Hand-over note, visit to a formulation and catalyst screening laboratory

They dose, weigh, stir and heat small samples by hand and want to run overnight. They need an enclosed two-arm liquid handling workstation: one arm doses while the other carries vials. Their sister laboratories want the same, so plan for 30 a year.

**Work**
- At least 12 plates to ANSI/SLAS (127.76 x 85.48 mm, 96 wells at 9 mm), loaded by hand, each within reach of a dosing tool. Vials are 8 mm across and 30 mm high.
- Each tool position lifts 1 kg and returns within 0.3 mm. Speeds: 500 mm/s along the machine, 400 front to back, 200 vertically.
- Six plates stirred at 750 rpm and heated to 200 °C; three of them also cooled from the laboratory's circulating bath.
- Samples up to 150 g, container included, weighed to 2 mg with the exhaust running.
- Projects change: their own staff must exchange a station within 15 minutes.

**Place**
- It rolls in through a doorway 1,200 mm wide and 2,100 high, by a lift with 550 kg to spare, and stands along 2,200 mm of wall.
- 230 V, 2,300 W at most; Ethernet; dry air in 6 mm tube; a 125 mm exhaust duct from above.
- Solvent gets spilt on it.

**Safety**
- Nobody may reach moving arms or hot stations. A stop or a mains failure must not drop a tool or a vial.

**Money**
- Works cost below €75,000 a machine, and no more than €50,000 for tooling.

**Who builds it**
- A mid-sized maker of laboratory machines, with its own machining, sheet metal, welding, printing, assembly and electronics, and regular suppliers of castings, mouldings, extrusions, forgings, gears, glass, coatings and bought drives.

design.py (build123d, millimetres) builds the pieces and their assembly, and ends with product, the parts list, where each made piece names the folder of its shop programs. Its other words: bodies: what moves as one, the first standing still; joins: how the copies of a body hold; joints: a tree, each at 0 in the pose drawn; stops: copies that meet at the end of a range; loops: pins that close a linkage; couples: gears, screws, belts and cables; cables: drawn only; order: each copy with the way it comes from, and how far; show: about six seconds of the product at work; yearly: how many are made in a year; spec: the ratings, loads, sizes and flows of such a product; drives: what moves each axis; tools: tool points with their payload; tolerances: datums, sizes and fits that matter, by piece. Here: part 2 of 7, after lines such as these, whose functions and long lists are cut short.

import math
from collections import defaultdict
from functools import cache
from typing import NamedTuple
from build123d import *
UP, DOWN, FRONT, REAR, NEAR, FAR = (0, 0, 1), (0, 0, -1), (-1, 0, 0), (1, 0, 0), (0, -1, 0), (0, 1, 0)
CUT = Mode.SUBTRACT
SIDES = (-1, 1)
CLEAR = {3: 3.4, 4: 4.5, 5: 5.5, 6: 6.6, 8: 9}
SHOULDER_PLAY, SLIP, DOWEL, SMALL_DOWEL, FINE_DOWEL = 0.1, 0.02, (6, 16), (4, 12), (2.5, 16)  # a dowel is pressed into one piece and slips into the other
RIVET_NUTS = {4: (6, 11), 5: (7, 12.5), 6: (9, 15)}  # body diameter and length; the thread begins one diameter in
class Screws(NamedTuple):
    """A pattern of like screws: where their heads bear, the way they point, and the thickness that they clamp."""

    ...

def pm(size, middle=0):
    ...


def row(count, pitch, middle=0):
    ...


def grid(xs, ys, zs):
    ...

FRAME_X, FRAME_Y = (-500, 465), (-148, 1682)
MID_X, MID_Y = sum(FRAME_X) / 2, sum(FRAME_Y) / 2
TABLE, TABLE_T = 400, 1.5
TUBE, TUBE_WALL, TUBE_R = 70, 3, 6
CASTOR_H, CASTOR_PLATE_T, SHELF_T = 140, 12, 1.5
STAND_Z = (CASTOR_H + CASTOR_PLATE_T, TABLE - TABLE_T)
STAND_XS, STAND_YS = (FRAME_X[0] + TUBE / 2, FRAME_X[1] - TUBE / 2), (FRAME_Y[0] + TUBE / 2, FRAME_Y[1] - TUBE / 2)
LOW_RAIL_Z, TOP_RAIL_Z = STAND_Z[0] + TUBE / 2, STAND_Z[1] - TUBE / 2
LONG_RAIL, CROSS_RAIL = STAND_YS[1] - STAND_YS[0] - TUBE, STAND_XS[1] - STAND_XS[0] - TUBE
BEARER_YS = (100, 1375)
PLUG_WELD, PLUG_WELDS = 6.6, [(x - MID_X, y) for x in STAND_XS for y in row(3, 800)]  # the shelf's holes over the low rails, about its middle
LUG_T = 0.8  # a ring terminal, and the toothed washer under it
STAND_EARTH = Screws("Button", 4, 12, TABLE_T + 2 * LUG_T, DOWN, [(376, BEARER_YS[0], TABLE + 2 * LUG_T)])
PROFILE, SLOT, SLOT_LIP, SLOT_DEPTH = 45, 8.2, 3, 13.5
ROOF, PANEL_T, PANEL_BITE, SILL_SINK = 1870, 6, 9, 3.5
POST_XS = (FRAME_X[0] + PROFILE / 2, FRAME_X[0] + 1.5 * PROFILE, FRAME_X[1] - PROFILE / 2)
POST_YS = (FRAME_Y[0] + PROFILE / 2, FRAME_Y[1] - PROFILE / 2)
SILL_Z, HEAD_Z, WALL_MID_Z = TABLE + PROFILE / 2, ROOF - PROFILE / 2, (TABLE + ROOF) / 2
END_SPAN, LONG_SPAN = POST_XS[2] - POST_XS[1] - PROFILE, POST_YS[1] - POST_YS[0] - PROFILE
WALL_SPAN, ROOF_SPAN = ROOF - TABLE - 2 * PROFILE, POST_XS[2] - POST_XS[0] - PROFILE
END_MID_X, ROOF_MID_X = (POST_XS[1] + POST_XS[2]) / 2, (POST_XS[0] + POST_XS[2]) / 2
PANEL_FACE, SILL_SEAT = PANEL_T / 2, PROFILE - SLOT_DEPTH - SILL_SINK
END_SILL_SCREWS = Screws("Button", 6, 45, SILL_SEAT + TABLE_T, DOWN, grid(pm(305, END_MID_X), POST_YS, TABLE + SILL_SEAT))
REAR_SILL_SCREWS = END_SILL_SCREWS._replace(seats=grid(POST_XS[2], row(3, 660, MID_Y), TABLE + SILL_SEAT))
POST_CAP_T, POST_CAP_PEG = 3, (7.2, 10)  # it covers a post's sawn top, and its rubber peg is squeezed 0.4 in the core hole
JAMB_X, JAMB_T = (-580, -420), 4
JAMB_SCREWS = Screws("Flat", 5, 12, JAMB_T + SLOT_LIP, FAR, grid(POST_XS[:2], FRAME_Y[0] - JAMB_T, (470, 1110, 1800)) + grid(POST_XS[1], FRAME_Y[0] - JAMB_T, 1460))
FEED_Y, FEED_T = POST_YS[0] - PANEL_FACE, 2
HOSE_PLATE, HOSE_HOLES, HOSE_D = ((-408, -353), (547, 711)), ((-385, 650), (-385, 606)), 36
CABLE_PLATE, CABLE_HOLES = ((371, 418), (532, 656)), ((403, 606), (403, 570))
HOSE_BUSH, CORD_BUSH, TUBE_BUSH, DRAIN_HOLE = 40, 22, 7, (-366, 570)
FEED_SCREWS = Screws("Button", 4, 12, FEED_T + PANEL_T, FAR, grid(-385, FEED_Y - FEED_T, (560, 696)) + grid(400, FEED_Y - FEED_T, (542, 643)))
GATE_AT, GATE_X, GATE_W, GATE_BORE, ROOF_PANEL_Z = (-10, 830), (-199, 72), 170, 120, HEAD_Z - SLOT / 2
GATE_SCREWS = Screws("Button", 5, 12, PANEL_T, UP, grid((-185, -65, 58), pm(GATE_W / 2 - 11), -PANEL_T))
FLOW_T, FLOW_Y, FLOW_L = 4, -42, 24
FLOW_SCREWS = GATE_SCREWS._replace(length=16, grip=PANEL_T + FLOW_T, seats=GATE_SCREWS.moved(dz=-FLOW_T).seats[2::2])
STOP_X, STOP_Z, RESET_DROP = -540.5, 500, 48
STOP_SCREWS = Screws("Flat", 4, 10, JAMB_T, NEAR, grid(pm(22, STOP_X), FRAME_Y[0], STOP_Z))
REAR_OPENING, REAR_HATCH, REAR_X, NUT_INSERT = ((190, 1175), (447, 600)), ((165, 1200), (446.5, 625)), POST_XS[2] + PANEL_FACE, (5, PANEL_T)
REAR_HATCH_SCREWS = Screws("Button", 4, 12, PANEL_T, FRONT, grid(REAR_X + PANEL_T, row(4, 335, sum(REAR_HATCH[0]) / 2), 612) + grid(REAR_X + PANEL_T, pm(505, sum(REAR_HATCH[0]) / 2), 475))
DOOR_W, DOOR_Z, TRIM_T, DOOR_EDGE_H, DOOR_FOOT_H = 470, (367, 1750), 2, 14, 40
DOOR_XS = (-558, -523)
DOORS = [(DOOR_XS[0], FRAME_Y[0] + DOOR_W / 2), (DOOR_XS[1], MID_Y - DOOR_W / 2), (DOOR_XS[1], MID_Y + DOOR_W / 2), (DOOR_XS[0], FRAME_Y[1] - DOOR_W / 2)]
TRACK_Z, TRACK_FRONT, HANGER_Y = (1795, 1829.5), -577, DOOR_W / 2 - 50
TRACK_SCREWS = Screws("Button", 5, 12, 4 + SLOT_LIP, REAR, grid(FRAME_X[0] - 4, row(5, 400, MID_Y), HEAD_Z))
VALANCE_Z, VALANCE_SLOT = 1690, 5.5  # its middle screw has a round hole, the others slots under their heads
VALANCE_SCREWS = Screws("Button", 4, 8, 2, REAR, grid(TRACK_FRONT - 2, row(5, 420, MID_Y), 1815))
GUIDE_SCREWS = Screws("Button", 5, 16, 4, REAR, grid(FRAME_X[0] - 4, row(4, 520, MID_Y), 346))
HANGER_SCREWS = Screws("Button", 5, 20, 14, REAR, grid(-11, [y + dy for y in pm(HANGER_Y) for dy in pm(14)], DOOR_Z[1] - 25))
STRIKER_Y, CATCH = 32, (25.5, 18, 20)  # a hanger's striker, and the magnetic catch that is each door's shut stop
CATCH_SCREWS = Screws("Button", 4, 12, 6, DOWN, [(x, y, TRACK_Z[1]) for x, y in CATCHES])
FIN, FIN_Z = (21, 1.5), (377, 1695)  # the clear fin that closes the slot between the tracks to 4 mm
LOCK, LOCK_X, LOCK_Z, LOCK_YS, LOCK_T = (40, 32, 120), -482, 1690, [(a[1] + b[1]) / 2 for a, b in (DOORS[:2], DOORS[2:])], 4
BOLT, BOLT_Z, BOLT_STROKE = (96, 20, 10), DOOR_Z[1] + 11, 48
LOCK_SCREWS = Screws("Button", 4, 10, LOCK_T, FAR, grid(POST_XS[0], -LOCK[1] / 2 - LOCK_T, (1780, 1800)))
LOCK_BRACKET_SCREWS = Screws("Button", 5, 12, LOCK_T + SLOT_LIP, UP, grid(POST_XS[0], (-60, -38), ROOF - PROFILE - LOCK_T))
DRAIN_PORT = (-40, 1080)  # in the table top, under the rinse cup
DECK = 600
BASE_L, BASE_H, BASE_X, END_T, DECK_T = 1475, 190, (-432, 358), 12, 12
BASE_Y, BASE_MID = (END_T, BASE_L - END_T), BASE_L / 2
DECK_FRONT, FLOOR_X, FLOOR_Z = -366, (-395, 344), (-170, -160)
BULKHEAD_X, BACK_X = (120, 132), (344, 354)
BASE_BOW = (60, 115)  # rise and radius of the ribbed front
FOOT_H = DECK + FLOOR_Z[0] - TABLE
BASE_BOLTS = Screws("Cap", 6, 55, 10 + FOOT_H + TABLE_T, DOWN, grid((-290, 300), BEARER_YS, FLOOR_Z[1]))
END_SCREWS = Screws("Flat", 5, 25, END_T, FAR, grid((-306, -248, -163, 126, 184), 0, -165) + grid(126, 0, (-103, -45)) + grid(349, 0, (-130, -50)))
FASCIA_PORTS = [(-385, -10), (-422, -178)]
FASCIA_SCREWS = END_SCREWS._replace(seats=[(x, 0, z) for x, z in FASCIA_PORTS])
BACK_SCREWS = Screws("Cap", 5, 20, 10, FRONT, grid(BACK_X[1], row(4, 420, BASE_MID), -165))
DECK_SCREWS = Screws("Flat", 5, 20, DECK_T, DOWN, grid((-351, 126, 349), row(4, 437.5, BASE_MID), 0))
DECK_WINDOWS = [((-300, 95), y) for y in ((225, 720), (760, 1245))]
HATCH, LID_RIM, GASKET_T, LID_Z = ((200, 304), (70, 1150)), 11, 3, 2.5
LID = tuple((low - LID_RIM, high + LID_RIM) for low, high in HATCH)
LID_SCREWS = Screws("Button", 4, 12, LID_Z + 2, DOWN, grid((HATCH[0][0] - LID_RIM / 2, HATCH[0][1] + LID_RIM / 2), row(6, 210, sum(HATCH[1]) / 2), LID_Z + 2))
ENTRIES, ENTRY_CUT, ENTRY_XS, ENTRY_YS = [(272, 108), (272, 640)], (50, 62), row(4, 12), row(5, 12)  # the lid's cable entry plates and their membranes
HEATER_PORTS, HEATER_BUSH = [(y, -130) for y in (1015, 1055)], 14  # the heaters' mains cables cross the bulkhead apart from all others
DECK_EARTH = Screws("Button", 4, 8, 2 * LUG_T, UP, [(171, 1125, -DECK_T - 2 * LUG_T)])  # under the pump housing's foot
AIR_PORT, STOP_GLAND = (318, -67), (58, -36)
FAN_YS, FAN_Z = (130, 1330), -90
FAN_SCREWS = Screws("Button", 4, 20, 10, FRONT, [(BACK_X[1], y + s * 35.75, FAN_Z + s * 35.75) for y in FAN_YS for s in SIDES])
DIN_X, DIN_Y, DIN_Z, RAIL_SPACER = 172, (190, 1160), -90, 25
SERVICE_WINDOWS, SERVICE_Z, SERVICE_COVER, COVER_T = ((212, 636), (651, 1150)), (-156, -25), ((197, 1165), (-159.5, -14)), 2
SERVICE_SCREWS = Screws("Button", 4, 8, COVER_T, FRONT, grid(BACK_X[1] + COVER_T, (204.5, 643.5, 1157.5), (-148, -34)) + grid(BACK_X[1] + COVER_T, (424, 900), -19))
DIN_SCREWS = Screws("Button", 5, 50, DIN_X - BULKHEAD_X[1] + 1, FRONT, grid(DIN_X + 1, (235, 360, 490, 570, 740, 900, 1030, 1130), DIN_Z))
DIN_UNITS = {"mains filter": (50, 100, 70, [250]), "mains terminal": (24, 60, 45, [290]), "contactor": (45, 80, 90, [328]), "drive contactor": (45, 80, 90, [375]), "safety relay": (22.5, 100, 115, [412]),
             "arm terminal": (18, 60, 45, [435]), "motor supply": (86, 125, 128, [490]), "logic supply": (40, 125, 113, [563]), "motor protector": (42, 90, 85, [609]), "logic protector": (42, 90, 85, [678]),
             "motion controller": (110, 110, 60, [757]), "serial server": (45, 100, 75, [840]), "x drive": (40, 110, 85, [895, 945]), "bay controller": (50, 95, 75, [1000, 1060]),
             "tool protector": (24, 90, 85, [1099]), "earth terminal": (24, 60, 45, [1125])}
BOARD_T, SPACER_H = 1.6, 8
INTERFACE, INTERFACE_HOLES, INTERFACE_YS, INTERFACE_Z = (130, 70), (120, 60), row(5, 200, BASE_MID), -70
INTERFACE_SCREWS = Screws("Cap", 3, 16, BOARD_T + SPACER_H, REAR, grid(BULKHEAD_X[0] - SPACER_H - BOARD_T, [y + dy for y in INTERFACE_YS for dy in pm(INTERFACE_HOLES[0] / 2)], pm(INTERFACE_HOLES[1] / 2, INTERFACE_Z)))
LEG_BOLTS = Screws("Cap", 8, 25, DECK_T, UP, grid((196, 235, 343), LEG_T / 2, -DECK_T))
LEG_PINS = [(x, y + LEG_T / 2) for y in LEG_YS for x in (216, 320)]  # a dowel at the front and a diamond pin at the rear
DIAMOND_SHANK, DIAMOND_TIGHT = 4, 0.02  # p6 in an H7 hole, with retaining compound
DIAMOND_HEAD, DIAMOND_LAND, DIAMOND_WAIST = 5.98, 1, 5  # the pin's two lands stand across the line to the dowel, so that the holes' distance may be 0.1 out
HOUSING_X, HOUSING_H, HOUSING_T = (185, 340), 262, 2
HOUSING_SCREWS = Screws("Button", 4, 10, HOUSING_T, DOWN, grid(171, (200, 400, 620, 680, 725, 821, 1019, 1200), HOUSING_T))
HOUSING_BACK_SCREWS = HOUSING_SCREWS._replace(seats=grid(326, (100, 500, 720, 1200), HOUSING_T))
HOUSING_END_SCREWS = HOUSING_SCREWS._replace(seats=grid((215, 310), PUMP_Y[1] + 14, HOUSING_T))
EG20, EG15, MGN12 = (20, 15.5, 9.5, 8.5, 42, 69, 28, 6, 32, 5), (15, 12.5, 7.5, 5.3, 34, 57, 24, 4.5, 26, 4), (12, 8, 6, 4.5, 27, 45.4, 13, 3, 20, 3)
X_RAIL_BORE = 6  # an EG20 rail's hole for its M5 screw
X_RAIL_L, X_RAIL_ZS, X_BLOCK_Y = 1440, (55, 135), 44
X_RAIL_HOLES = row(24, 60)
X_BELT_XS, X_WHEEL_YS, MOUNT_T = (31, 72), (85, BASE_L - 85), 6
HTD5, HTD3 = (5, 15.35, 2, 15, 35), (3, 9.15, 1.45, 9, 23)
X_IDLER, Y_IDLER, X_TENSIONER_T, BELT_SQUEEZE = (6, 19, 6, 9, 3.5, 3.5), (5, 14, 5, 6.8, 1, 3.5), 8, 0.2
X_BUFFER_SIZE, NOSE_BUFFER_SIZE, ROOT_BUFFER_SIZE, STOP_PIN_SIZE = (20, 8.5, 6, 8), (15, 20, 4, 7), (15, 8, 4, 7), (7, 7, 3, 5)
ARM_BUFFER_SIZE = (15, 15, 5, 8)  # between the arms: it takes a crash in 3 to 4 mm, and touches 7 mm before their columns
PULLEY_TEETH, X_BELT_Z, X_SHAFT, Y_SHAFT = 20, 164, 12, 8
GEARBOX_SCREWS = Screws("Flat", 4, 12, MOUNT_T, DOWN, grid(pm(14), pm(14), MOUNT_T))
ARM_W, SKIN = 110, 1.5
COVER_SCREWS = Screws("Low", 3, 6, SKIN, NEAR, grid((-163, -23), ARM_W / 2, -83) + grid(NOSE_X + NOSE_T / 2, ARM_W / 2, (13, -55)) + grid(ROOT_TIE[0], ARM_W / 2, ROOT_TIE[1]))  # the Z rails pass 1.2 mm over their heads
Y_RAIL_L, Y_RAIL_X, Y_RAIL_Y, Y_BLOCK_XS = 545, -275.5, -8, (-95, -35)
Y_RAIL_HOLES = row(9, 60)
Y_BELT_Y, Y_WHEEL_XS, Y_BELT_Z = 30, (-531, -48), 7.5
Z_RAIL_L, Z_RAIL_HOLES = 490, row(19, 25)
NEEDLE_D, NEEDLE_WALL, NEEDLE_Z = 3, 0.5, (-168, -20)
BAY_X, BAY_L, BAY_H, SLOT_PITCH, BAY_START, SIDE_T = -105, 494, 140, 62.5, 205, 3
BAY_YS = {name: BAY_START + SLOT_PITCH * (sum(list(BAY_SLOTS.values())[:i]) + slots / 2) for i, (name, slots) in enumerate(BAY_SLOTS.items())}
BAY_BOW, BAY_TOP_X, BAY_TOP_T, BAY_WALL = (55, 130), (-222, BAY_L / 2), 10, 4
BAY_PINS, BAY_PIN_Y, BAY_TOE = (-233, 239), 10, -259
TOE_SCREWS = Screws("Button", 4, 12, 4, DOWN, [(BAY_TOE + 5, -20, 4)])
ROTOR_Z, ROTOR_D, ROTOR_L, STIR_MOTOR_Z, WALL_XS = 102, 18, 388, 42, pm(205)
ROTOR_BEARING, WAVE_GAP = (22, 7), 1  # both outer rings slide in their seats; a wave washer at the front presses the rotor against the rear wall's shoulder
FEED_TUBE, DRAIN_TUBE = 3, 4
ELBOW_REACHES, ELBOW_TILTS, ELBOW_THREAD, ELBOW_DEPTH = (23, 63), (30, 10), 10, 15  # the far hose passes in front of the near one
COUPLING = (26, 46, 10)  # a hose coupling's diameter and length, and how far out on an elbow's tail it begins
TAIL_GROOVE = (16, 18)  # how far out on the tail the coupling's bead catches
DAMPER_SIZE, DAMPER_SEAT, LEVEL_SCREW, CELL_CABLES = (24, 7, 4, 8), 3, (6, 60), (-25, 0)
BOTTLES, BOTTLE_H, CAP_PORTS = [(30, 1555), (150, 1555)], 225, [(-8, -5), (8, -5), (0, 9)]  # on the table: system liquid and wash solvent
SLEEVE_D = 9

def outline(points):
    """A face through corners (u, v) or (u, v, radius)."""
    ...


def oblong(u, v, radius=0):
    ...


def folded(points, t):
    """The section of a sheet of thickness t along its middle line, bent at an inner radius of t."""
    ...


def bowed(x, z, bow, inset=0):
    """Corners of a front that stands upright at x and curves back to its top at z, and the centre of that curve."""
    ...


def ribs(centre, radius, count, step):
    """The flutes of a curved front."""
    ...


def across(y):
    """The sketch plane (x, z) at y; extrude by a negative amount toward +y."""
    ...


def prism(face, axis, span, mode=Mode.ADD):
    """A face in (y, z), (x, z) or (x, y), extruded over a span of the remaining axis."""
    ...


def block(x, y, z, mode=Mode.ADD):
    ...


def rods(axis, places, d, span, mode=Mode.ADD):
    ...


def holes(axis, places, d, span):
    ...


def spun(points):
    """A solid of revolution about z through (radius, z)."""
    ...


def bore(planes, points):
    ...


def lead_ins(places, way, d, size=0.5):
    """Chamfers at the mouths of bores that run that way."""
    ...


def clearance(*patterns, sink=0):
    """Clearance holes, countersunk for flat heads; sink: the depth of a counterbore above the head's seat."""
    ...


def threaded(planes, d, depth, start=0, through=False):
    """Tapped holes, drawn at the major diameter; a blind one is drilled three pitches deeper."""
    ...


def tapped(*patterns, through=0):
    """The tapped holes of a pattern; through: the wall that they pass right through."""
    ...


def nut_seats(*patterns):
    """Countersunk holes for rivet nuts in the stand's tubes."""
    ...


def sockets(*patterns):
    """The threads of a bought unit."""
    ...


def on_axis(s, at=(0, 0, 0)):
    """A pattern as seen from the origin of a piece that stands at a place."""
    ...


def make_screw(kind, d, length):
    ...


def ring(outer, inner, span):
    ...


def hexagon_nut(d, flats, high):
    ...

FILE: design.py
def make_nut():
    return hexagon_nut(4, 7, 3.2)


def make_sensor_nut():
    return hexagon_nut(8, 13, 4)


def make_short_sensor_nut():
    return hexagon_nut(5, 8, 2.5)


def make_washer():
    return ring(9, 4.3, (0, 0.8))


def rivet_nut(d):
    """Flush with z = 0; the bulge that setting raises behind the wall is left out."""
    r, long = RIVET_NUTS[d][0] / 2, RIVET_NUTS[d][1]
    with BuildPart() as nut:
        add(spun([(d / 2 + 0.2, 0), (r + 0.5, 0), (r, -0.5), (r, -long), (d / 2, -long), (d / 2, -d), (d / 2 + 0.2, -d)]))
    return nut.part


def make_earth_rivet_nut():
    return rivet_nut(4)


def make_guide_rivet_nut():
    return rivet_nut(5)


def make_rivet_nut():
    return rivet_nut(6)


def make_slot_nut():
    with BuildPart() as nut:
        block(pm(7), pm(10), (0, 4.5))
        holes("Z", [(0, 0)], 5, (0, 4.5))
    return nut.part


def make_clinch_nut():
    with BuildPart() as nut:
        add(spun([(1.5, -0.9), (2.1, -0.9), (2.1, 0), (3.15, 0), (3.15, 1.5), (1.5, 1.5)]))
    return nut.part


def make_standoff():
    return ring(4.2, 3, (0, SPACER_H))


def make_board_spacer():
    return ring(6, 3.2, (0, SPACER_H))


def make_nut_insert():
    return ring(NUT_INSERT[0], REAR_HATCH_SCREWS.d, (-NUT_INSERT[1], 0))


ROOT_TIE_OWN = [COVER_SCREWS._replace(way=(0, 0, -s), seats=[(0, 0, s * ARM_W / 2)]) for s in SIDES]


def make_root_tie():
    with BuildPart() as tie:
        rods("Z", [(0, 0)], 6, pm(ARM_W / 2 - SKIN))
        sockets(*ROOT_TIE_OWN)
    return tie.part


def make_cable_tie():
    with BuildPart() as tie:
        rods("Z", [(0, 0)], SLEEVE_D + 2, pm(1.25))
        block((SLEEVE_D / 2, SLEEVE_D / 2 + 4.5), pm(2.25), pm(2.25))
        holes("Z", [(0, 0)], SLEEVE_D, pm(2.25))
    return tie.part


def bushing(d, wall):
    """A nylon panel bushing; its flange lies on z = 0, and its snap fingers are left out."""
    with BuildPart() as bush:
        add(spun([(d / 2 - 1.2, -wall), (d / 2, -wall), (d / 2, 0), (d / 2 + 1.5, 0), (d / 2 + 1.5, 1.5), (d / 2 - 1.2, 1.5)]))
    return bush.part


def make_cable_bushing():
    return bushing(14, SKIN)


def make_tube_bushing():
    return bushing(TUBE_BUSH, HOUSING_T)


def make_wall_bushing():
    return bushing(TUBE_BUSH, BAY_WALL)


def make_bulkhead_bushing():
    return bushing(HEATER_BUSH, BULKHEAD_X[1] - BULKHEAD_X[0])


def make_cord_bushing():
    return bushing(CORD_BUSH, FEED_T)


def make_hose_bushing():
    return bushing(HOSE_BUSH, FEED_T)


def make_cable_gland():
    """M12 x 1.5, closed on a 6.5 mm cable."""
    with BuildPart() as gland:
        add(spun([(0, -8), (6, -8), (6, 16), (7.4, 16), (7.4, 22, 4), (0, 22)]))
        for z, high in ((0, 3.5), (5.5, 10.5)):
            with BuildSketch(Plane.XY.offset(z)):
                RegularPolygon(7.5, 6, major_radius=False)
            extrude(amount=high)
        holes("Z", [(0, 0)], 6.5, (-8, 22))
    return gland.part


def make_needle_union():
    """Two finger-tight nuts with their ferrules; the needle ends at z = 0."""
    half = [(1, 0), (NEEDLE_D / 2, 0), (NEEDLE_D / 2, -10), (4.2, -10), (4.2, -3), (3.5, -3)]
    with BuildPart() as union:
        add(spun(half + [(r, 2 - z) for r, z in half[::-1]]))
    return union.part


def coolant_elbow(reach):
    """Its stub screws into the bay's front at x = 0 and takes the cooling loop; its swivel tail points toward -y."""
    with BuildPart() as elbow:
        rods("X", [(0, 0)], ELBOW_THREAD, (0, 8))
        rods("X", [(0, 0)], 14, (5 - reach, 0))
        block(pm(6, -reach), pm(6), pm(6))
        rods("Y", [(-reach, 0)], 9.8, (-24, 0))
        rods("Y", [(-reach, 0)], 11, (-TAIL_GROOVE[0], 0))
        rods("Y", [(-reach, 0)], 11, (-24, -TAIL_GROOVE[1]))
        holes("X", [(0, 0)], 6, (-ELBOW_DEPTH, 8))
        holes("X", [(0, 0)], 4, (-reach - 2.5, -ELBOW_DEPTH))
        holes("Y", [(-reach, 0)], 4.5, (-24, 2.5))
    return elbow.part


def make_coolant_elbow():
    return coolant_elbow(ELBOW_REACHES[0])


def make_long_coolant_elbow():
    return coolant_elbow(ELBOW_REACHES[1])


def make_hose_coupling():
    """Pushed onto an elbow's tail from z = 0; its catch is drawn as a bead, and the valve that shuts the hose when it is drawn off is left out."""
    wide, long, start = COUPLING
    with BuildPart() as coupling:
        rods("Z", [(0, 0)], wide, (0, long))
        holes("Z", [(0, 0)], 10, (0, 24 - start))
        holes("Z", [(0, 0)], 11, (0, TAIL_GROOVE[0] - start))
        holes("Z", [(0, 0)], 11, (TAIL_GROOVE[1] - start, 24 - start))
        holes("Z", [(0, 0)], 4.5, (24 - start, long))
    return coupling.part


def tube_fitting(tube):
    """M6; the sealing ring under its head bears on z = 0, and its socket grips a tube of that diameter."""
    bore_r = tube / 2 - 0.5
    with BuildPart() as fitting:
        add(spun([(bore_r, -12), (3, -12), (3, 0), (4.5, 0), (4.5, 18), (tube / 2, 18), (tube / 2, 8), (bore_r, 8)]))
    return fitting.part


def make_tube_fitting():
    return tube_fitting(DRAIN_TUBE)


def make_feed_fitting():
    return tube_fitting(FEED_TUBE)


def make_solvent_bottle():
    """1 litre, GL45."""
    with BuildPart() as bottle:
        add(spun([(0, 0), (50.5, 0, 8), (50.5, 150, 30), (21, 192, 15), (21, BOTTLE_H), (17, BOTTLE_H), (17, 191, 18), (47.5, 149, 27), (47.5, 4, 5), (0, 4)]))
    return bottle.part


def make_bottle_cap():
    """Three ports and a vent."""
    with BuildPart() as cap:
        add(spun([(21, BOTTLE_H - 20), (27, BOTTLE_H - 20), (27, BOTTLE_H + 5, 2), (0, BOTTLE_H + 5), (0, BOTTLE_H), (21, BOTTLE_H)]))
        holes("Z", CAP_PORTS, 3.2, pm(5, BOTTLE_H))
        holes("Z", [(0, 0)], 1.5, pm(5, BOTTLE_H))
    return cap.part


def dowel(d, long):
    with BuildPart() as pin:
        add(spun([(0, 0), (0.4 * d, 0), (d / 2, 0.1 * d), (d / 2, long - 0.1 * d), (0.4 * d, long), (0, long)]))
    return pin.part


def make_dowel():
    return dowel(*DOWEL)


def make_diamond_pin():
    """Its shank is pressed in up to the head, which bears on two lands, toward +y and -y."""
    shank, head, long = (DIAMOND_SHANK + DIAMOND_TIGHT) / 2, DIAMOND_HEAD / 2, DOWEL[1]
    land = (DIAMOND_LAND / 2, math.sqrt(head ** 2 - (DIAMOND_LAND / 2) ** 2))
    with BuildPart() as pin:
        add(spun([(0, 0), (shank - 0.4, 0), (shank, 1), (shank, long / 2), (head, long / 2), (head, long - 1), (head - 0.4, long), (0, long)]))
        with BuildSketch(Plane.XY.offset(long / 2)), PolarLocations(0, 2):
            add(outline([(DIAMOND_WAIST / 2, 0), land, (head, 2 * head), (2 * head, 0), (head, -2 * head), (land[0], -land[1])]))
        extrude(amount=long / 2, mode=CUT)
    return pin.part


def make_small_dowel():
    return dowel(*SMALL_DOWEL)


def make_fine_dowel():
    return dowel(*FINE_DOWEL)


def make_x_bearing_inner():
    return ring(10.2, 6, (0, 6))


def make_x_bearing_outer():
    return ring(19, 10.4, (0, 6))


def make_y_bearing_inner():
    return ring(7.6, Y_IDLER[0], (0, Y_IDLER[2]))


def make_y_bearing_outer():
    return ring(Y_IDLER[1], 7.8, (0, Y_IDLER[2]))


def make_rotor_bearing_inner():
    return ring(12.5, 8, (0, ROTOR_BEARING[1]))


def make_rotor_bearing_outer():
    return ring(ROTOR_BEARING[0], 12.7, (0, ROTOR_BEARING[1]))


def make_wave_washer():
    """On its seat at z = 0, and 0.3 higher than its gap; its three waves are drawn as a dish."""
    high = WAVE_GAP + 0.3
    with BuildPart() as washer:
        add(spun([(10.8, 0), (10.8, 0.25), (8.6, high), (8.6, high - 0.25)]))
    return washer.part


def buffer(d, high, stud, long):
    with BuildPart() as pad:
        add(spun([(0, -long), (stud / 2, -long), (stud / 2, 0), (d / 2, 0), (d / 2, high, 1.5), (0, high)]))
    return pad.part


def make_x_buffer():
    return buffer(*X_BUFFER_SIZE)


def make_arm_buffer():
    return buffer(*ARM_BUFFER_SIZE)


def make_nose_buffer():
    return buffer(*NOSE_BUFFER_SIZE)


def make_root_buffer():
    return buffer(*ROOT_BUFFER_SIZE)


def make_stop_pin():
    return buffer(*STOP_PIN_SIZE)


def make_damper():
    """Its steel cup takes the end of a levelling screw."""
    high = DAMPER_SIZE[1]
    with BuildPart() as damper:
        add(buffer(*DAMPER_SIZE))
        holes("Z", [(0, 0)], LEVEL_SCREW[0] + 0.4, (high - DAMPER_SEAT, high))
    return damper.part


def make_levelling_screw():
    return make_screw("Set", *LEVEL_SCREW)


def make_lock_washer():
    return ring(8, 4.3, (0, LUG_T))


def make_earth_lug():
    with BuildPart() as lug:
        prism(oblong((-4, 12), pm(4), 3.9), "Z", (0, LUG_T))
        rods("X", [(0, 2.4)], 4.4, (6, 14))
        holes("Z", [(0, 0)], 4.3, (0, LUG_T))
    return lug.part


def make_hot_washer():
    return make_lock_washer()


def make_hot_lug():
    return make_earth_lug()


def make_home_sensor():
    """Inductive, M8 x 1; it senses at z = 0."""
    with BuildPart() as sensor:
        add(spun([(0, 0), (4, 0), (4, -32), (3, -32), (3, -38), (0, -38)]))
    return sensor.part


def make_door_switch():
    return make_home_sensor()


def make_door_tag():
    with BuildPart() as tag:
        rods("Z", [(0, 0)], 8, (0, 4))
    return tag.part


def make_short_sensor():
    """Inductive, M5 x 0.5; it senses at z = 0."""
    with BuildPart() as sensor:
        add(spun([(0, 0), (2.5, 0), (2.5, -25), (2, -25), (2, -28), (0, -28)]))
    return sensor.part


def guide_rail(size, length, places, hole=None):
    """A profile rail along x on z = 0; hole: where it is wider than the screw's usual clearance."""
    width, high, counterbore, deep, *_, d = size
    with BuildPart() as rail:
        waist = [(width / 2, 0), (width / 2, 0.35 * high), (0.4 * width, 0.5 * high), (0.4 * width, 0.65 * high), (width / 2, 0.8 * high), (width / 2, high)]
        with BuildSketch(Plane.YZ):
            add(outline(waist + [(-y, z) for y, z in waist[::-1]]))
        extrude(amount=length / 2, both=True)
        r = (hole or CLEAR[d]) / 2
        bore([Plane((x, 0, 0)) for x in places], [(0, 0), (r, 0), (r, high - deep), (counterbore / 2, high - deep), (counterbore / 2, high), (0, high)])
    return rail.part


def block_screws(size):
    *_, top, _, pitch, d = size
    return Screws("Cap", d, d + (1 if d > 3 else 0), 0, DOWN, grid(pm(pitch / 2), pm(pitch / 2), top))


def guide_block(size):
    """Its ball block with end wipers, about the rail's seat."""
    width, high, _, _, wide, long, top, under, _, _ = size
    with BuildPart() as runner:
        block(pm(long / 2 - 6), pm(wide / 2), (under, top))
        block(pm(long / 2), pm(wide / 2 - 0.5), (under, top - 0.5))
        waist = [(width / 2 + 0.05, 0), (width / 2 + 0.05, 0.35 * high + 0.05), (0.4 * width + 0.05, 0.5 * high + 0.05), (0.4 * width + 0.05, 0.65 * high - 0.05), (width / 2 + 0.05, 0.8 * high - 0.05), (width / 2 + 0.05, high + 0.05)]
        prism(outline(waist + [(-y, z) for y, z in waist[::-1]]), "X", pm(long), CUT)
        sockets(block_screws(size))
    return runner.part


def make_x_rail():
    return guide_rail(EG20, X_RAIL_L, X_RAIL_HOLES, X_RAIL_BORE)


def make_x_block():
    return guide_block(EG20)


def make_y_rail():
    return guide_rail(EG15, Y_RAIL_L, Y_RAIL_HOLES)


def make_y_block():
    return guide_block(EG15)


def make_z_rail():
    return guide_rail(MGN12, Z_RAIL_L, Z_RAIL_HOLES)


def make_z_block():
    return guide_block(MGN12)


def gear_servo(length, shaft):
    """Planetary gearbox, brushless motor and encoder, hanging from the gearbox's face at z = 0."""
    with BuildPart() as servo:
        prism(oblong(pm(20), pm(20), 4), "Z", (-14, 0))
        rods("Z", [(0, 0)], 39, (-44, -14))
        prism(oblong(pm(20), pm(20), 5), "Z", (20 - length, -44))
        rods("Z", [(0, 0)], 36, (-length, 20 - length))
        rods("Z", [(0, 0)], 21.95, (0, 2))
        holes("Z", [(0, 0)], shaft + 0.1, (-20, 2))
        sockets(GEARBOX_SCREWS)
    return servo.part


def make_x_servo():
    return gear_servo(128, X_SHAFT)


def make_y_servo():
    return gear_servo(112, Y_SHAFT)


def flatted_shaft(d, span, flat_from):
    with BuildPart() as shaft:
        rods("Z", [(0, 0)], d, span)
        block((d / 2 - 0.5, d), pm(d), (flat_from, span[1]), CUT)
    return shaft.part


def make_x_servo_shaft():
    return flatted_shaft(X_SHAFT, (-19.9, 26), 9)


def make_y_servo_shaft():
    return flatted_shaft(Y_SHAFT, (-19.9, 17.5), 6.5)


def toothed(size):
    """The teeth of a pulley or an idler, its belt from z = 0."""
    pitch, r, _, wide, _ = size
    with BuildSketch(Plane.XY.offset(-0.3)) as rim:
        Circle(r)
        with PolarLocations(r - 0.1 * pitch, PULLEY_TEETH, 180 / PULLEY_TEETH):
            Circle(0.28 * pitch, mode=CUT)
    extrude(rim.sketch, wide + 0.6)


def pulley(size, shaft, set_d):
    """A flanged timing pulley; its set screw ends below the floor of the grooves."""
    _, r, _, wide, flange = size
    with BuildPart() as wheel:
        toothed(size)
        rods("Z", [(0, 0)], flange, (-1, -0.3))
        rods("Z", [(0, 0)], flange, (wide + 0.3, wide + 1))
        holes("Z", [(0, 0)], shaft, (-1, wide + 1))
        holes("X", [(0, wide / 2)], set_d, (0, r + 1))
    return wheel.part


def make_x_pulley():
    return pulley(HTD5, X_SHAFT, 4)


def make_y_pulley():
    return pulley(HTD3, Y_SHAFT, 3)


def belt(size, centres):
    """An endless timing belt about two wheels on the x axis; its teeth are left out."""
    _, r, thick, wide, _ = size
    with BuildPart() as loop:
        with BuildSketch():
            SlotCenterToCenter(centres, 2 * (r + thick))
            SlotCenterToCenter(centres, 2 * r, mode=CUT)
        extrude(amount=wide)
    return loop.part


def make_x_belt():
    return belt(HTD5, X_WHEEL_YS[1] - X_WHEEL_YS[0])


def make_y_belt():
    return belt(HTD3, Y_WHEEL_XS[1] - Y_WHEEL_XS[0])


def make_stir_belt():
    return belt(HTD3, ROTOR_Z - STIR_MOTOR_Z)


def chain_run(size, link, points, radius=0):
    """A length of cable chain in (x, z) along its middle line: side plates and cross bars; a lying run is open on top."""
    wide, high = size
    with BuildLine() as path:
        FilletPolyline(points, radius=radius) if radius else Polyline(points)
    count = round(path.wire().length / link)
    pins = [path.wire().position_at(i / count) for i in range(count + 1)]
    links = [Plane(((a.X + b.X) / 2, 0, (a.Y + b.Y) / 2), x_dir=(b.X - a.X, 0, b.Y - a.Y), z_dir=(a.Y - b.Y, 0, b.X - a.X)) for a, b in zip(pins, pins[1:])]
    pitch = (pins[1] - pins[0]).length
    with BuildPart() as chain:
        for odd in (0, 1):
            with Locations(links[odd::2]), Locations([(0, y, 0) for y in pm(wide / 2 - 1.5 - 0.6 * odd)]):
                Box(pitch + high / 4, 3, high - 1 - odd)
        with Locations(links), Locations([(0, 0, z) for z in pm(high / 2 - 1.5)[:2 if radius else 1]]):
            Box(pitch / 2, wide - 3, 3)
    return chain.part


# ---------------------------------------------------------------- stand
def stand_tube(axis, length, at=(0, 0, 0), *patterns):
    """Square tube about its middle, with a vent for welding and the seats of its rivet nuts."""
    with BuildPart() as tube:
        prism(oblong(pm(TUBE / 2), pm(TUBE / 2), TUBE_R) - oblong(pm(TUBE / 2 - TUBE_WALL), pm(TUBE / 2 - TUBE_WALL), TUBE_R - TUBE_WALL), axis, pm(length / 2))
        if axis != "Z":
            holes("Z", [(0, 0)], 5.5, (-TUBE / 2, 0))
        nut_seats(*(on_axis(s, at) for s in patterns))
    return tube.part


def make_stand_leg():
    return stand_tube("Z", STAND_Z[1] - STAND_Z[0])


def make_stand_low_rail():
    return stand_tube("Y", LONG_RAIL)


def make_stand_front_rail():
    return stand_tube("Y", LONG_RAIL, (STAND_XS[0], MID_Y, TOP_RAIL_Z), GUIDE_SCREWS)


def make_stand_rear_rail():
    return stand_tube("Y", LONG_RAIL, (STAND_XS[1], MID_Y, TOP_RAIL_Z), REAR_SILL_SCREWS)


def make_stand_low_cross():
    return stand_tube("X", CROSS_RAIL)


def make_stand_top_cross():
    return stand_tube("X", CROSS_RAIL, (MID_X, STAND_YS[0], TOP_RAIL_Z), END_SILL_SCREWS, END_SILL_SCREWS.mirrored(about=STAND_YS[0]))


def make_stand_bearer():
    return stand_tube("X", CROSS_RAIL, (MID_X, BEARER_YS[0], TOP_RAIL_Z), BASE_BOLTS.moved(dz=DECK), STAND_EARTH)


def make_castor_plate():
    with BuildPart() as plate:
        with BuildSketch():
            RectangleRounded(TUBE, TUBE, TUBE_R)
        extrude(amount=CASTOR_PLATE_T)
        holes("Z", [(0, 0)], 12, (0, CASTOR_PLATE_T))
    return plate.part


def make_castor_fork():
    with BuildPart() as fork:
        rods("Z", [(0, 0)], 12, (CASTOR_H, CASTOR_H + 20))
        rods("Z", [(0, 0)], 62, (CASTOR_H - 16, CASTOR_H))
        for y in ((-21, -17), (17, 21)):
            prism(outline([(24, CASTOR_H - 14), (-24, CASTOR_H - 14), (-50, 44, 12), (-26, 30, 12), (24, 85, 20)]), "Y", y)
        block((-75, -20), pm(17), (CASTOR_H - 17, CASTOR_H - 14))
        rods("Y", [(-32, 50)], 10, pm(23))
    return fork.part


def make_castor_wheel():
    with BuildPart() as wheel:
        add(spun([(5.05, -16.5), (16, -16.5), (16, -9), (38, -9), (38, -15), (50, -15, 7), (50, 15, 7), (38, 15), (38, 9), (16, 9), (16, 16.5), (5.05, 16.5)]))
    return wheel.part


def make_shelf():
    with BuildPart() as shelf:
        with BuildSketch():
            RectangleRounded(FRAME_X[1] - FRAME_X[0] - 16, LONG_RAIL - 12, 5)
            with Locations(PLUG_WELDS):
                Circle(PLUG_WELD / 2, mode=CUT)
        extrude(amount=SHELF_T)
    return shelf.part


def make_table_top():
    """About the floor's datum."""
    with BuildPart() as top:
        middle = TABLE - TABLE_T / 2
        with BuildSketch(across(FRAME_Y[0])):
            add(folded([(FRAME_X[1], middle), (FRAME_X[0] - 3, middle), (FRAME_X[0] - 3, TABLE - 25)], TABLE_T))
        extrude(amount=FRAME_Y[0] - FRAME_Y[1])
        holes("Z", [DRAIN_PORT], TUBE_BUSH, pm(TABLE_T, middle))
        clearance(END_SILL_SCREWS, REAR_SILL_SCREWS, BASE_BOLTS.moved(dz=DECK), STAND_EARTH)
    return top.part


# ---------------------------------------------------------------- enclosure
@cache
def profile_section():
    half, lip, floor = PROFILE / 2, PROFILE / 2 - SLOT_LIP, PROFILE / 2 - SLOT_DEPTH
    slot = [(half + 1, SLOT / 2), (lip, SLOT / 2), (lip, 11), (lip - 5, 11), (floor, 6)]
    with BuildSketch() as section:
        RectangleRounded(PROFILE, PROFILE, 3)
        with PolarLocations(0, 4):
            add(outline(slot + [(u, -v) for u, v in slot[::-1]]), mode=CUT)
        with GridLocations(33.5, 33.5, 2, 2):
            RectangleRounded(7.5, 7.5, 1.5, mode=CUT)
        Circle(3.4, mode=CUT)
    return section.sketch


def frame_rail(axis, length, at=(0, 0, 0), held=None):
    """Slotted profile with both ends tapped M8; a sill has holes for the screws that hold it down."""
    with BuildPart() as rail:
        prism(profile_section(), axis, pm(length / 2))
        along = Vector(REAR if axis == "X" else FAR)
        threaded([Plane(along * (s * length / 2), z_dir=along * -s) for s in SIDES], 8, 22, through=True)
        if held:
            clearance(on_axis(held, at), sink=PROFILE - SILL_SEAT)
    return rail.part


def make_end_sill():
    return frame_rail("X", END_SPAN, (END_MID_X, POST_YS[0], SILL_Z), END_SILL_SCREWS)


def make_end_head_rail():
    return frame_rail("X", END_SPAN)


def make_rear_sill():
    return frame_rail("Y", LONG_SPAN, (POST_XS[2], MID_Y, SILL_Z), REAR_SILL_SCREWS)


def make_long_head_rail():
    return frame_rail("Y", LONG_SPAN)


def make_post():
    """Rails meet its +x and +y faces; their screws go in through the opposite ones."""
    with BuildPart() as post:
        with BuildSketch():
            add(profile_section())
        extrude(amount=(ROOF - TABLE) / 2, both=True)
        for axis in "XY":
            holes(axis, [(0, z) for z in pm(HEAD_Z - WALL_MID_Z)], 14.5, (-PROFILE / 2, PROFILE / 2 - SLOT_LIP - 4))
    return post.part


def make_post_cap():
    with BuildPart() as cap:
        with BuildSketch():
            RectangleRounded(PROFILE, PROFILE, 3)
        extrude(amount=POST_CAP_T)
        fillet(cap.edges().group_by(Axis.Z)[-1], 1.5)
        rods("Z", [(0, 0)], POST_CAP_PEG[0], (-POST_CAP_PEG[1], 0))
    return cap.part

def wall_panel(span, feed=False):
    """In (x, z) about its middle; it reaches into the slots all round."""
    with BuildPart() as panel:
        with BuildSketch(Plane.XZ):
            Rectangle(span + 2 * PANEL_BITE, WALL_SPAN + 2 * PANEL_BITE)
            if feed:
                (x, top), (_, low) = HOSE_HOLES
                with Locations((-END_MID_X, -WALL_MID_Z)):
                    with Locations((x, (top + low) / 2)):
                        SlotCenterToCenter(top - low, HOSE_BUSH, rotation=90, mode=CUT)
                    with Locations(CABLE_HOLES):
                        Circle(CORD_BUSH / 2, mode=CUT)
                    with Locations(DRAIN_HOLE):
                        Circle(TUBE_BUSH / 2, mode=CUT)
        extrude(amount=-PANEL_T)
        if feed:
            clearance(on_axis(FEED_SCREWS, (END_MID_X, FEED_Y, WALL_MID_Z)))
    return panel.part


def make_near_panel():
    return wall_panel(END_SPAN, feed=True)


def make_far_panel():
    return wall_panel(END_SPAN)


def on_rear_panel(y, z):
    return y - MID_Y, z - WALL_MID_Z


def make_rear_panel():
    with BuildPart() as panel:
        add(wall_panel(LONG_SPAN))
        (u0, v0), (u1, v1) = (on_rear_panel(y, z) for y, z in zip(*REAR_OPENING))
        prism(oblong((u0, u1), (v0, v1), 10), "Y", (0, PANEL_T), CUT)
        holes("Y", [on_rear_panel(y, z) for _, y, z in REAR_HATCH_SCREWS.seats], NUT_INSERT[0], (0, PANEL_T))
    return panel.part


def make_rear_hatch():
    with BuildPart() as hatch:
        with BuildSketch(Plane.YZ.offset(REAR_X)):
            add(oblong(*REAR_HATCH, 8))
        extrude(amount=PANEL_T)
        clearance(REAR_HATCH_SCREWS)
    return hatch.part


def make_roof_panel():
    with BuildPart() as panel:
        with BuildSketch():
            Rectangle(ROOF_SPAN + 2 * PANEL_BITE, LONG_SPAN - 2)
            add(oblong(pm(END_SPAN / 2 - 1, END_MID_X - ROOF_MID_X), pm(LONG_SPAN / 2 + PANEL_BITE)))
            with Locations(vent := (GATE_AT[0] - ROOF_MID_X, GATE_AT[1] - MID_Y)):
                Circle(GATE_BORE / 2, mode=CUT)
        extrude(amount=PANEL_T)
        clearance(GATE_SCREWS.moved(*vent, PANEL_T))
    return panel.part


def make_blast_gate():
    """The exhaust's slide gate with its duct collar, drawn open."""
    with BuildPart() as gate:
        prism(oblong(GATE_X, pm(GATE_W / 2), 25), "Z", (0, 12))
        rods("Z", [(0, 0)], GATE_BORE + 4, (12, 50))
        holes("Z", [(0, 0)], GATE_BORE, (0, 50))
        prism(oblong((GATE_X[0] + 22, -GATE_BORE / 2 - 18), pm(GATE_BORE / 2 - 4), 12), "Z", (0, 5), CUT)
        sockets(GATE_SCREWS)
    return gate.part


def make_flow_strap():
    """About the gate's datum; its tongue reaches under the bore."""
    with BuildPart() as strap:
        with BuildSketch(Plane.XY.offset(-PANEL_T - FLOW_T)):
            add(oblong((-75, 68), (-84, -64), 3))
            add(oblong(pm(12), (-80, FLOW_Y + 12), 5))
        extrude(amount=FLOW_T)
        holes("Z", [(0, FLOW_Y)], 12, (-PANEL_T - FLOW_T, -PANEL_T))
        clearance(FLOW_SCREWS)
    return strap.part


def make_flow_switch():
    """M12 x 1; its shoulder bears on z = 0, and its tip stands in the air."""
    with BuildPart() as switch:
        add(spun([(0, -FLOW_L), (8.5, -FLOW_L), (8.5, 0), (6, 0), (6, FLOW_T), (4, FLOW_T), (4, FLOW_T + 5), (0, FLOW_T + 5)]))
    return switch.part


def gasket(span):
    """The channel round a wall panel's edge, which fills the slots and is squeezed 0.45 a side, in (x, z)."""
    with BuildPart() as channel:
        block(pm(span / 2 + SLOT_DEPTH), pm(SLOT / 2, PANEL_FACE), pm(WALL_SPAN / 2 + SLOT_DEPTH))
        block(pm(span / 2 + PANEL_BITE), (0.45, PANEL_T - 0.45), pm(WALL_SPAN / 2 + PANEL_BITE), CUT)
        block(pm(span / 2 - 1.5), pm(SLOT, PANEL_FACE), pm(WALL_SPAN / 2 - 1.5), CUT)
    return channel.part


def make_end_gasket():
    return gasket(END_SPAN)


def make_rear_gasket():
    return gasket(LONG_SPAN)


def feed_plate(size, bushes):
    """In (x, z) about its lower left corner."""
    (x0, x1), (z0, z1) = size
    with BuildPart() as plate:
        with BuildSketch(Plane.XZ):
            add(oblong((0, x1 - x0), (0, z1 - z0), 8))
            for d, places in bushes.items():
                with Locations([(x - x0, z - z0) for x, z in places]):
                    Circle(d / 2, mode=CUT)
        extrude(amount=FEED_T)
        clearance(on_axis(FEED_SCREWS, (x0, FEED_Y, z0)))
    return plate.part


def make_hose_plate():
    return feed_plate(HOSE_PLATE, {HOSE_BUSH: HOSE_HOLES, TUBE_BUSH: [DRAIN_HOLE]})


def make_cable_plate():
    return feed_plate(CABLE_PLATE, {CORD_BUSH: CABLE_HOLES})


def jamb(side):
    """The plate that ties the two front posts and closes the doors' tracks, about the foot of the corner."""
    with BuildPart() as plate:
        with BuildSketch(Plane.XZ):
            add(oblong((JAMB_X[0] - FRAME_X[0], JAMB_X[1] - FRAME_X[0]), (-40, ROOF - TABLE), 3))
        extrude(amount=-side * JAMB_T)
        corner = (FRAME_X[0], FRAME_Y[0], TABLE)
        clearance(on_axis(JAMB_SCREWS, corner).mirrored(-side))
        if side < 0:
            clearance(on_axis(STOP_SCREWS, corner))
            holes("Y", [(STOP_X - corner[0], STOP_Z - corner[2])], 14, pm(JAMB_T))
    return plate.part


def make_near_jamb():
    return jamb(-1)


def make_far_jamb():
    return jamb(1)


def make_stop_box():
    with BuildPart() as box:
        prism(oblong(pm(34), (-RESET_DROP - 26, 34), 5), "Y", (-68, 0))
        sockets(on_axis(STOP_SCREWS, (STOP_X, FRAME_Y[0] - JAMB_T, STOP_Z)))
    return box.part


def make_stop_lid():
    with BuildPart() as lid:
        prism(oblong((-66, -2), (-RESET_DROP - 24, 32), 5), "X", (-52, -34))
    return lid.part


def make_stop_button():
    with BuildPart() as button:
        add(spun([(0, 0), (13, 0), (13, 14), (20, 16), (20, 28, 6), (0, 30)]))
    return button.part


def make_reset_button():
    with BuildPart() as button:
        add(spun([(0, 0), (14, 0), (14, 9, 1), (11, 9), (11, 12, 1.5), (0, 12)]))
    return button.part


DOOR_SWITCHES, DOOR_CABLE_Y = [(x, y + HANGER_Y) for x, y in DOORS], FRAME_Y[0] + 14


@cache
def track_section():
    (low, high), wall = TRACK_Z, FRAME_X[0]
    with BuildSketch() as section:
        add(outline([(TRACK_FRONT, low), (wall - 4, low), (wall - 4, high - 8), (wall, high - 8), (wall, ROOF - 4), (wall - 4, ROOF - 4), (wall - 4, high), (TRACK_FRONT, high)]))
        for x in DOOR_XS:
            add(oblong(pm(13, x), (low + 4, high - 6)), mode=CUT)
            add(oblong(pm(5, x), (low, low + 4)), mode=CUT)
    return Pos(-wall, -low) * section.sketch


def make_door_track():
    at = (FRAME_X[0], MID_Y, TRACK_Z[0])
    with BuildPart() as track:
        prism(track_section(), "Y", pm(FRAME_Y[1] - MID_Y))
        clearance(on_axis(TRACK_SCREWS, at), on_axis(CATCH_SCREWS, at))
        tapped(on_axis(VALANCE_SCREWS, at), through=6)
        high = TRACK_Z[1] - TRACK_Z[0]
        holes("Z", [(x - at[0], y - at[1]) for x, y in DOOR_SWITCHES], 8, (high - 6, high))
        holes("Z", [(STOP_X - at[0], DOOR_CABLE_Y - at[1])], 6, (0, high))
    return track.part


@cache
def guide_section():
    with BuildSketch() as section:
        add(outline([(0, 336), (0, 364), (-14, 364), (-14, 374), (-68, 374), (-68, 360), (-4, 360), (-4, 336)]))
        for x in DOOR_XS:
            add(oblong(pm(6, x - FRAME_X[0]), (364, 374)), mode=CUT)
        add(oblong((-49, -32), (364, 374)), mode=CUT)
    return Pos(0, -360) * section.sketch


def make_door_guide():
    with BuildPart() as guide:
        prism(guide_section(), "Y", pm(FRAME_Y[1] - MID_Y))
        clearance(on_axis(GUIDE_SCREWS, (FRAME_X[0], MID_Y, 360)))
    return guide.part


def make_valance():
    at = (TRACK_FRONT, MID_Y, ROOF)
    with BuildPart() as valance:
        prism(folded([(-1, VALANCE_Z - ROOF), (-1, 1), (FRAME_X[0] - TRACK_FRONT - 1, 1)], 2), "Y", pm(FRAME_Y[1] - MID_Y))
        screws = on_axis(VALANCE_SCREWS, at)
        clearance(screws)
        with BuildSketch(Plane.YZ), Locations([(y, z) for _, y, z in screws.seats if y]):
            SlotOverall(VALANCE_SLOT, CLEAR[screws.d])
        extrude(amount=-screws.grip, mode=CUT)
    return valance.part


def make_door_leaf():
    with BuildPart() as leaf:
        with BuildSketch(Plane.YZ):
            add(oblong(pm(DOOR_W / 2 - TRIM_T), (0, DOOR_Z[1] - DOOR_Z[0])))
        extrude(amount=PANEL_T / 2, both=True)
        clearance(HANGER_SCREWS.moved(dz=-DOOR_Z[0]))
    return leaf.part


def trim_section(deep):
    return oblong(pm(PANEL_T / 2 + TRIM_T), (0, deep)) - oblong(pm(PANEL_T / 2), (TRIM_T, deep))


def make_door_edge():
    with BuildPart() as trim:
        with BuildSketch():
            add(trim_section(DOOR_EDGE_H))
        extrude(amount=DOOR_Z[1] - DOOR_Z[0] - DOOR_FOOT_H + TRIM_T)
    return trim.part


def make_door_foot():
    with BuildPart() as trim:
        with BuildSketch(Plane.YZ):
            add(trim_section(DOOR_FOOT_H))
        extrude(amount=DOOR_W / 2, both=True)
    return trim.part


HANGER_OWN, HANGER_LIP, HANGER_STEM = HANGER_SCREWS._replace(seats=grid(-11, pm(14), -25)), TRACK_Z[0] + 4 - DOOR_Z[1], 18


def make_door_hanger():
    """Clamp, stem and roller carriage, about the door's top edge; its rollers are drawn as one with it."""
    with BuildPart() as hanger:
        block(pm(11), pm(26), (-48, 22))
        block(pm(PANEL_T / 2), pm(26), (-48, 0), CUT)
        block(pm(4), pm(20), (22, HANGER_LIP + HANGER_STEM))
        block(pm(4), pm(STRIKER_Y), (HANGER_LIP + 6, HANGER_LIP + HANGER_STEM))
        rods("X", [(y, HANGER_LIP + 12) for y in pm(18)], 24, pm(12.7))
        clearance(HANGER_OWN)
        tapped(HANGER_OWN, through=8)
    return hanger.part


CATCH_OWN = CATCH_SCREWS._replace(seats=[(0, 0, CATCH_SCREWS.grip)])


def make_door_catch():
    """It hangs under the track's roof at z = 0."""
    with BuildPart() as catch:
        block(pm(CATCH[0] / 2), pm(CATCH[1] / 2), (-CATCH[2], 0))
        sockets(CATCH_OWN)
    return catch.part


def make_door_fin():
    """Its foot sticks to an outer door's trim at x = 0."""
    deep, t = FIN
    with BuildPart() as fin:
        block((0, t), pm(5), (0, FIN_Z[1] - FIN_Z[0]))
        block((0, deep), pm(t / 2), (0, FIN_Z[1] - FIN_Z[0]))
    return fin.part


LOCK_OWN = on_axis(LOCK_SCREWS, (LOCK_X, 0, LOCK_Z))


def make_door_lock():
    """About the middle of its underside; a gear motor in it drives the bolt by a rack."""
    with BuildPart() as lock:
        prism(oblong(pm(LOCK[0] / 2), pm(LOCK[1] / 2), 2), "Z", (0, LOCK[2]))
        block(pm(LOCK[0] / 2), pm(BOLT[1] / 2 + 0.05), pm(BOLT[2] / 2 + 0.05, BOLT_Z - LOCK_Z), CUT)
        sockets(LOCK_OWN)
    return lock.part


def make_lock_bolt():
    """Shot, about its tail."""
    long, wide, high = BOLT
    with BuildPart() as bolt:
        with BuildSketch():
            half = [(0, wide / 2), (5 - long, wide / 2), (-long, wide / 2 - 2)]
            add(outline(half + [(x, -y) for x, y in half[::-1]]))
        extrude(amount=high / 2, both=True)
    return bolt.part


def make_lock_bracket():
    at, y = (POST_XS[0], 0, ROOF - PROFILE), -(LOCK[1] + LOCK_T) / 2
    with BuildPart() as bracket:
        prism(folded([(y, -55), (y, -LOCK_T / 2), (y - 52, -LOCK_T / 2)], LOCK_T), "X", pm(18))
        clearance(on_axis(LOCK_SCREWS, at), on_axis(LOCK_BRACKET_SCREWS, at))
    return bracket.part


# ---------------------------------------------------------------- base
def base_end(side):
    """About its outer face; the right one has the recess for the air inlet."""
    with BuildPart() as end:
        with BuildSketch(Plane.XZ):
            add(outline(bowed(BASE_X[0], 0, BASE_BOW)[0] + [(BASE_X[1], 0), (BASE_X[1], -BASE_H), (BASE_X[0], -BASE_H)]))
        extrude(amount=side * END_T)
        clearance(END_SCREWS.mirrored(-side), FASCIA_SCREWS.mirrored(-side))
        if side < 0:
            prism(oblong((229, 338), (-150, -32), 7), "Y", (0, 4), CUT)
            holes("Y", [AIR_PORT], 12, (0, END_T))
    return end.part


def make_base_right_end():
    return base_end(-1)


def make_base_left_end():
    return base_end(1)


def make_air_plate():
    with BuildPart() as plate:
        with BuildSketch(Plane.XZ):
            add(oblong((-61, 14), (-45, 29), 3))
            Circle(6.25, mode=CUT)
        extrude(amount=2)
    return plate.part


def make_air_fitting():
    with BuildPart() as fitting:
        with BuildSketch():
            RegularPolygon(11, 6, major_radius=False)
        extrude(amount=8)
        rods("Z", [(0, 0)], 16, (8, 24))
        rods("Z", [(0, 0)], 12, (-16, 0))
        holes("Z", [(0, 0)], 6.2, (-16, 24))
    return fitting.part


def both_ends(s):
    return s, s.mirrored(about=BASE_MID)


def make_base_floor():
    with BuildPart() as floor:
        with BuildSketch(Plane.XY.offset(FLOOR_Z[0])):
            add(oblong(FLOOR_X, BASE_Y))
            for y in (390, 1085):
                add(oblong((-270, 20), pm(230, y), 30), mode=CUT)
        extrude(amount=FLOOR_Z[1] - FLOOR_Z[0])
        clearance(BASE_BOLTS)
        tapped(*both_ends(END_SCREWS), BACK_SCREWS)
    return floor.part


def make_base_foot():
    return ring(40, CLEAR[6], (0, FOOT_H))


def make_bulkhead():
    with BuildPart() as wall:
        with BuildSketch(Plane.YZ.offset(BULKHEAD_X[0])):
            add(oblong(BASE_Y, (FLOOR_Z[1], -DECK_T)))
            with Locations([(y, -130) for y in INTERFACE_YS]):
                SlotOverall(110, 30, mode=CUT)
            with Locations(HEATER_PORTS):
                Circle(HEATER_BUSH / 2, mode=CUT)
        extrude(amount=BULKHEAD_X[1] - BULKHEAD_X[0])
        tapped(*both_ends(END_SCREWS), DECK_SCREWS)
        tapped(INTERFACE_SCREWS, DIN_SCREWS, through=12)
    return wall.part


def make_base_back():
    with BuildPart() as wall:
        with BuildSketch(Plane.YZ.offset(BACK_X[0])):
            (y0, y1), notch = BASE_Y, -DECK_T - 12
            add(outline([(y0, -BASE_H), (y1, -BASE_H), (y1, notch), (y1 - 26, notch, 7), (y1 - 26, -DECK_T), (y0 + 26, -DECK_T), (y0 + 26, notch, 7), (y0, notch)]))
            with Locations([(y, z) for y in FAN_YS for z in row(3, 24, FAN_Z)]):
                SlotOverall(52, 11, mode=CUT)
            for window in SERVICE_WINDOWS:
                add(oblong(window, SERVICE_Z, 6), mode=CUT)
        extrude(amount=BACK_X[1] - BACK_X[0])
        holes("X", [STOP_GLAND], 12, BACK_X)
        clearance(BACK_SCREWS, FAN_SCREWS)
        over = [seat for seat in DECK_SCREWS.seats if any(y0 < seat[1] < y1 for y0, y1 in SERVICE_WINDOWS)]
        tapped(*both_ends(END_SCREWS), DECK_SCREWS._replace(seats=[seat for seat in DECK_SCREWS.seats if seat not in over]))
        tapped(DECK_SCREWS._replace(seats=over), through=-DECK_T - SERVICE_Z[1])
        tapped(SERVICE_SCREWS, through=BACK_X[1] - BACK_X[0])
    return wall.part


def make_service_cover():
    """Its slots let air in at the supplies, and are too narrow for a finger."""
    with BuildPart() as cover:
        with BuildSketch(Plane.YZ.offset(BACK_X[1])):
            add(oblong(*SERVICE_COVER, 4))
            with Locations([(y, z) for y in (465, 540, 760, 920) for z in row(7, 12, DIN_Z)]):
                SlotOverall(60, 4, mode=CUT)
        extrude(amount=COVER_T)
        clearance(SERVICE_SCREWS)
    return cover.part


def make_rail_spacer():
    return ring(RAIL_SPACER, CLEAR[DIN_SCREWS.d], (0, DIN_X - BULKHEAD_X[1]))


@cache
def fascia_section():
    (outer, centre), inner = bowed(BASE_X[0], 0, BASE_BOW), bowed(BASE_X[0], 0, BASE_BOW, 5)[0]
    ledge = [(DECK_FRONT, 0), (DECK_FRONT, -DECK_T), (-342, -DECK_T), (-342, -DECK_T - 9), (DECK_FRONT - 6, -DECK_T - 9, 3), (DECK_FRONT - 6, -5)]
    with BuildSketch() as section:
        add(outline([(BASE_X[0], -BASE_H)] + outer + ledge + inner[::-1] + [(BASE_X[0] + 5, -BASE_H)]))
        with Locations(FASCIA_PORTS):
            Circle(7)
        ribs(centre, BASE_BOW[1], 9, 3.4)
    return section.sketch


def make_base_fascia():
    with BuildPart() as fascia:
        prism(fascia_section(), "Y", BASE_Y)
        tapped(*both_ends(FASCIA_SCREWS))
        tapped(DECK_SCREWS, through=9)
    return fascia.part


def at_bays(s):
    return s._replace(seats=[(BAY_X + x, at + y, z) for at in BAY_YS.values() for x, y, z in s.seats])


DECK_PINS = [(BAY_X + x, y + BAY_PIN_Y) for y in BAY_YS.values() for x in BAY_PINS]


def make_deck():
    with BuildPart() as deck:
        with BuildSketch():
            add(oblong((DECK_FRONT, BASE_X[1]), BASE_Y))
            for window in DECK_WINDOWS:
                add(oblong(*window, 25), mode=CUT)
            add(oblong(*HATCH, 6), mode=CUT)
        extrude(amount=-DECK_T)
        for places, d in ((DECK_PINS + LEG_PINS[::2], DOWEL[0]), (LEG_PINS[1::2], DIAMOND_SHANK)):
            holes("Z", places, d, (-DECK_T, 0))
            lead_ins([(x, y, 0) for x, y in places], DOWN, d)
        clearance(DECK_SCREWS, *both_ends(LEG_BOLTS))
        tapped(at_bays(TOE_SCREWS), HOUSING_SCREWS, HOUSING_BACK_SCREWS, HOUSING_END_SCREWS, LID_SCREWS, DECK_EARTH, through=DECK_T)
    return deck.part


def make_hatch_gasket():
    """Drawn free; the lid squeezes it by a sixth."""
    with BuildPart() as strip:
        with BuildSketch():
            add(oblong(*LID, 6))
            add(oblong(*HATCH, 6), mode=CUT)
        extrude(amount=GASKET_T)
        clearance(LID_SCREWS)
    return strip.part


def make_hatch_lid():
    with BuildPart() as lid:
        with BuildSketch(Plane.XY.offset(LID_Z)):
            add(oblong(*LID, 6))
            with Locations(ENTRIES):
                RectangleRounded(*ENTRY_CUT, 5, mode=CUT)
        extrude(amount=HOUSING_T)
        clearance(LID_SCREWS)
    return lid.part


def make_entry_plate():
    """Its flange lies on z = 0; the membranes that seal each way, used or not, are left out."""
    with BuildPart() as plate:
        with BuildSketch():
            RectangleRounded(*ENTRY_CUT, 5)
        extrude(amount=-HOUSING_T - 2)
        with BuildSketch():
            RectangleRounded(ENTRY_CUT[0] + 8, ENTRY_CUT[1] + 8, 8)
        extrude(amount=4)
        holes("Z", [(x, y) for x in ENTRY_XS for y in ENTRY_YS], 7.2, pm(5))
    return plate.part


def make_din_rail():
    """EN 60715, 35 x 7.5."""
    with BuildPart() as rail:
        half = [(13.5, 0), (13.5, 6.5), (17.5, 6.5), (17.5, 7.5), (12.5, 7.5), (12.5, 1)]
        prism(outline(half + [(-x, z) for x, z in half[::-1]]), "Y", (0, DIN_Y[1] - DIN_Y[0]))
        holes("Z", [(0, y - DIN_Y[0]) for _, y, _ in DIN_SCREWS.seats], CLEAR[DIN_SCREWS.d], (0, 1))
    return rail.part


def din_unit(name):
    wide, deep, high, _ = DIN_UNITS[name]
    with BuildPart() as unit:
        half = [(17.6, 4), (deep / 2, 4), (deep / 2, high - 8), (deep / 2 - 14, high - 8), (deep / 2 - 14, high + 7.5, 2)]
        prism(outline(half + [(-p[0], *p[1:]) for p in half[::-1]]), "Y", pm(wide / 2))
        hook = [(17.6, 0), (17.6, 4), (16.9, 6.5), (17.5, 6.5), (17.5, 7.5)]
        prism(outline(hook + [(-x, z) for x, z in hook[::-1]]), "Y", pm(wide), CUT)
    return unit.part


def make_mains_filter():
    return din_unit("mains filter")


def make_mains_terminal():
    return din_unit("mains terminal")


def make_arm_terminal():
    return din_unit("arm terminal")


def make_drive_contactor():
    return din_unit("drive contactor")


def make_tool_protector():
    return din_unit("tool protector")


def make_contactor():
    return din_unit("contactor")


def make_safety_relay():
    return din_unit("safety relay")
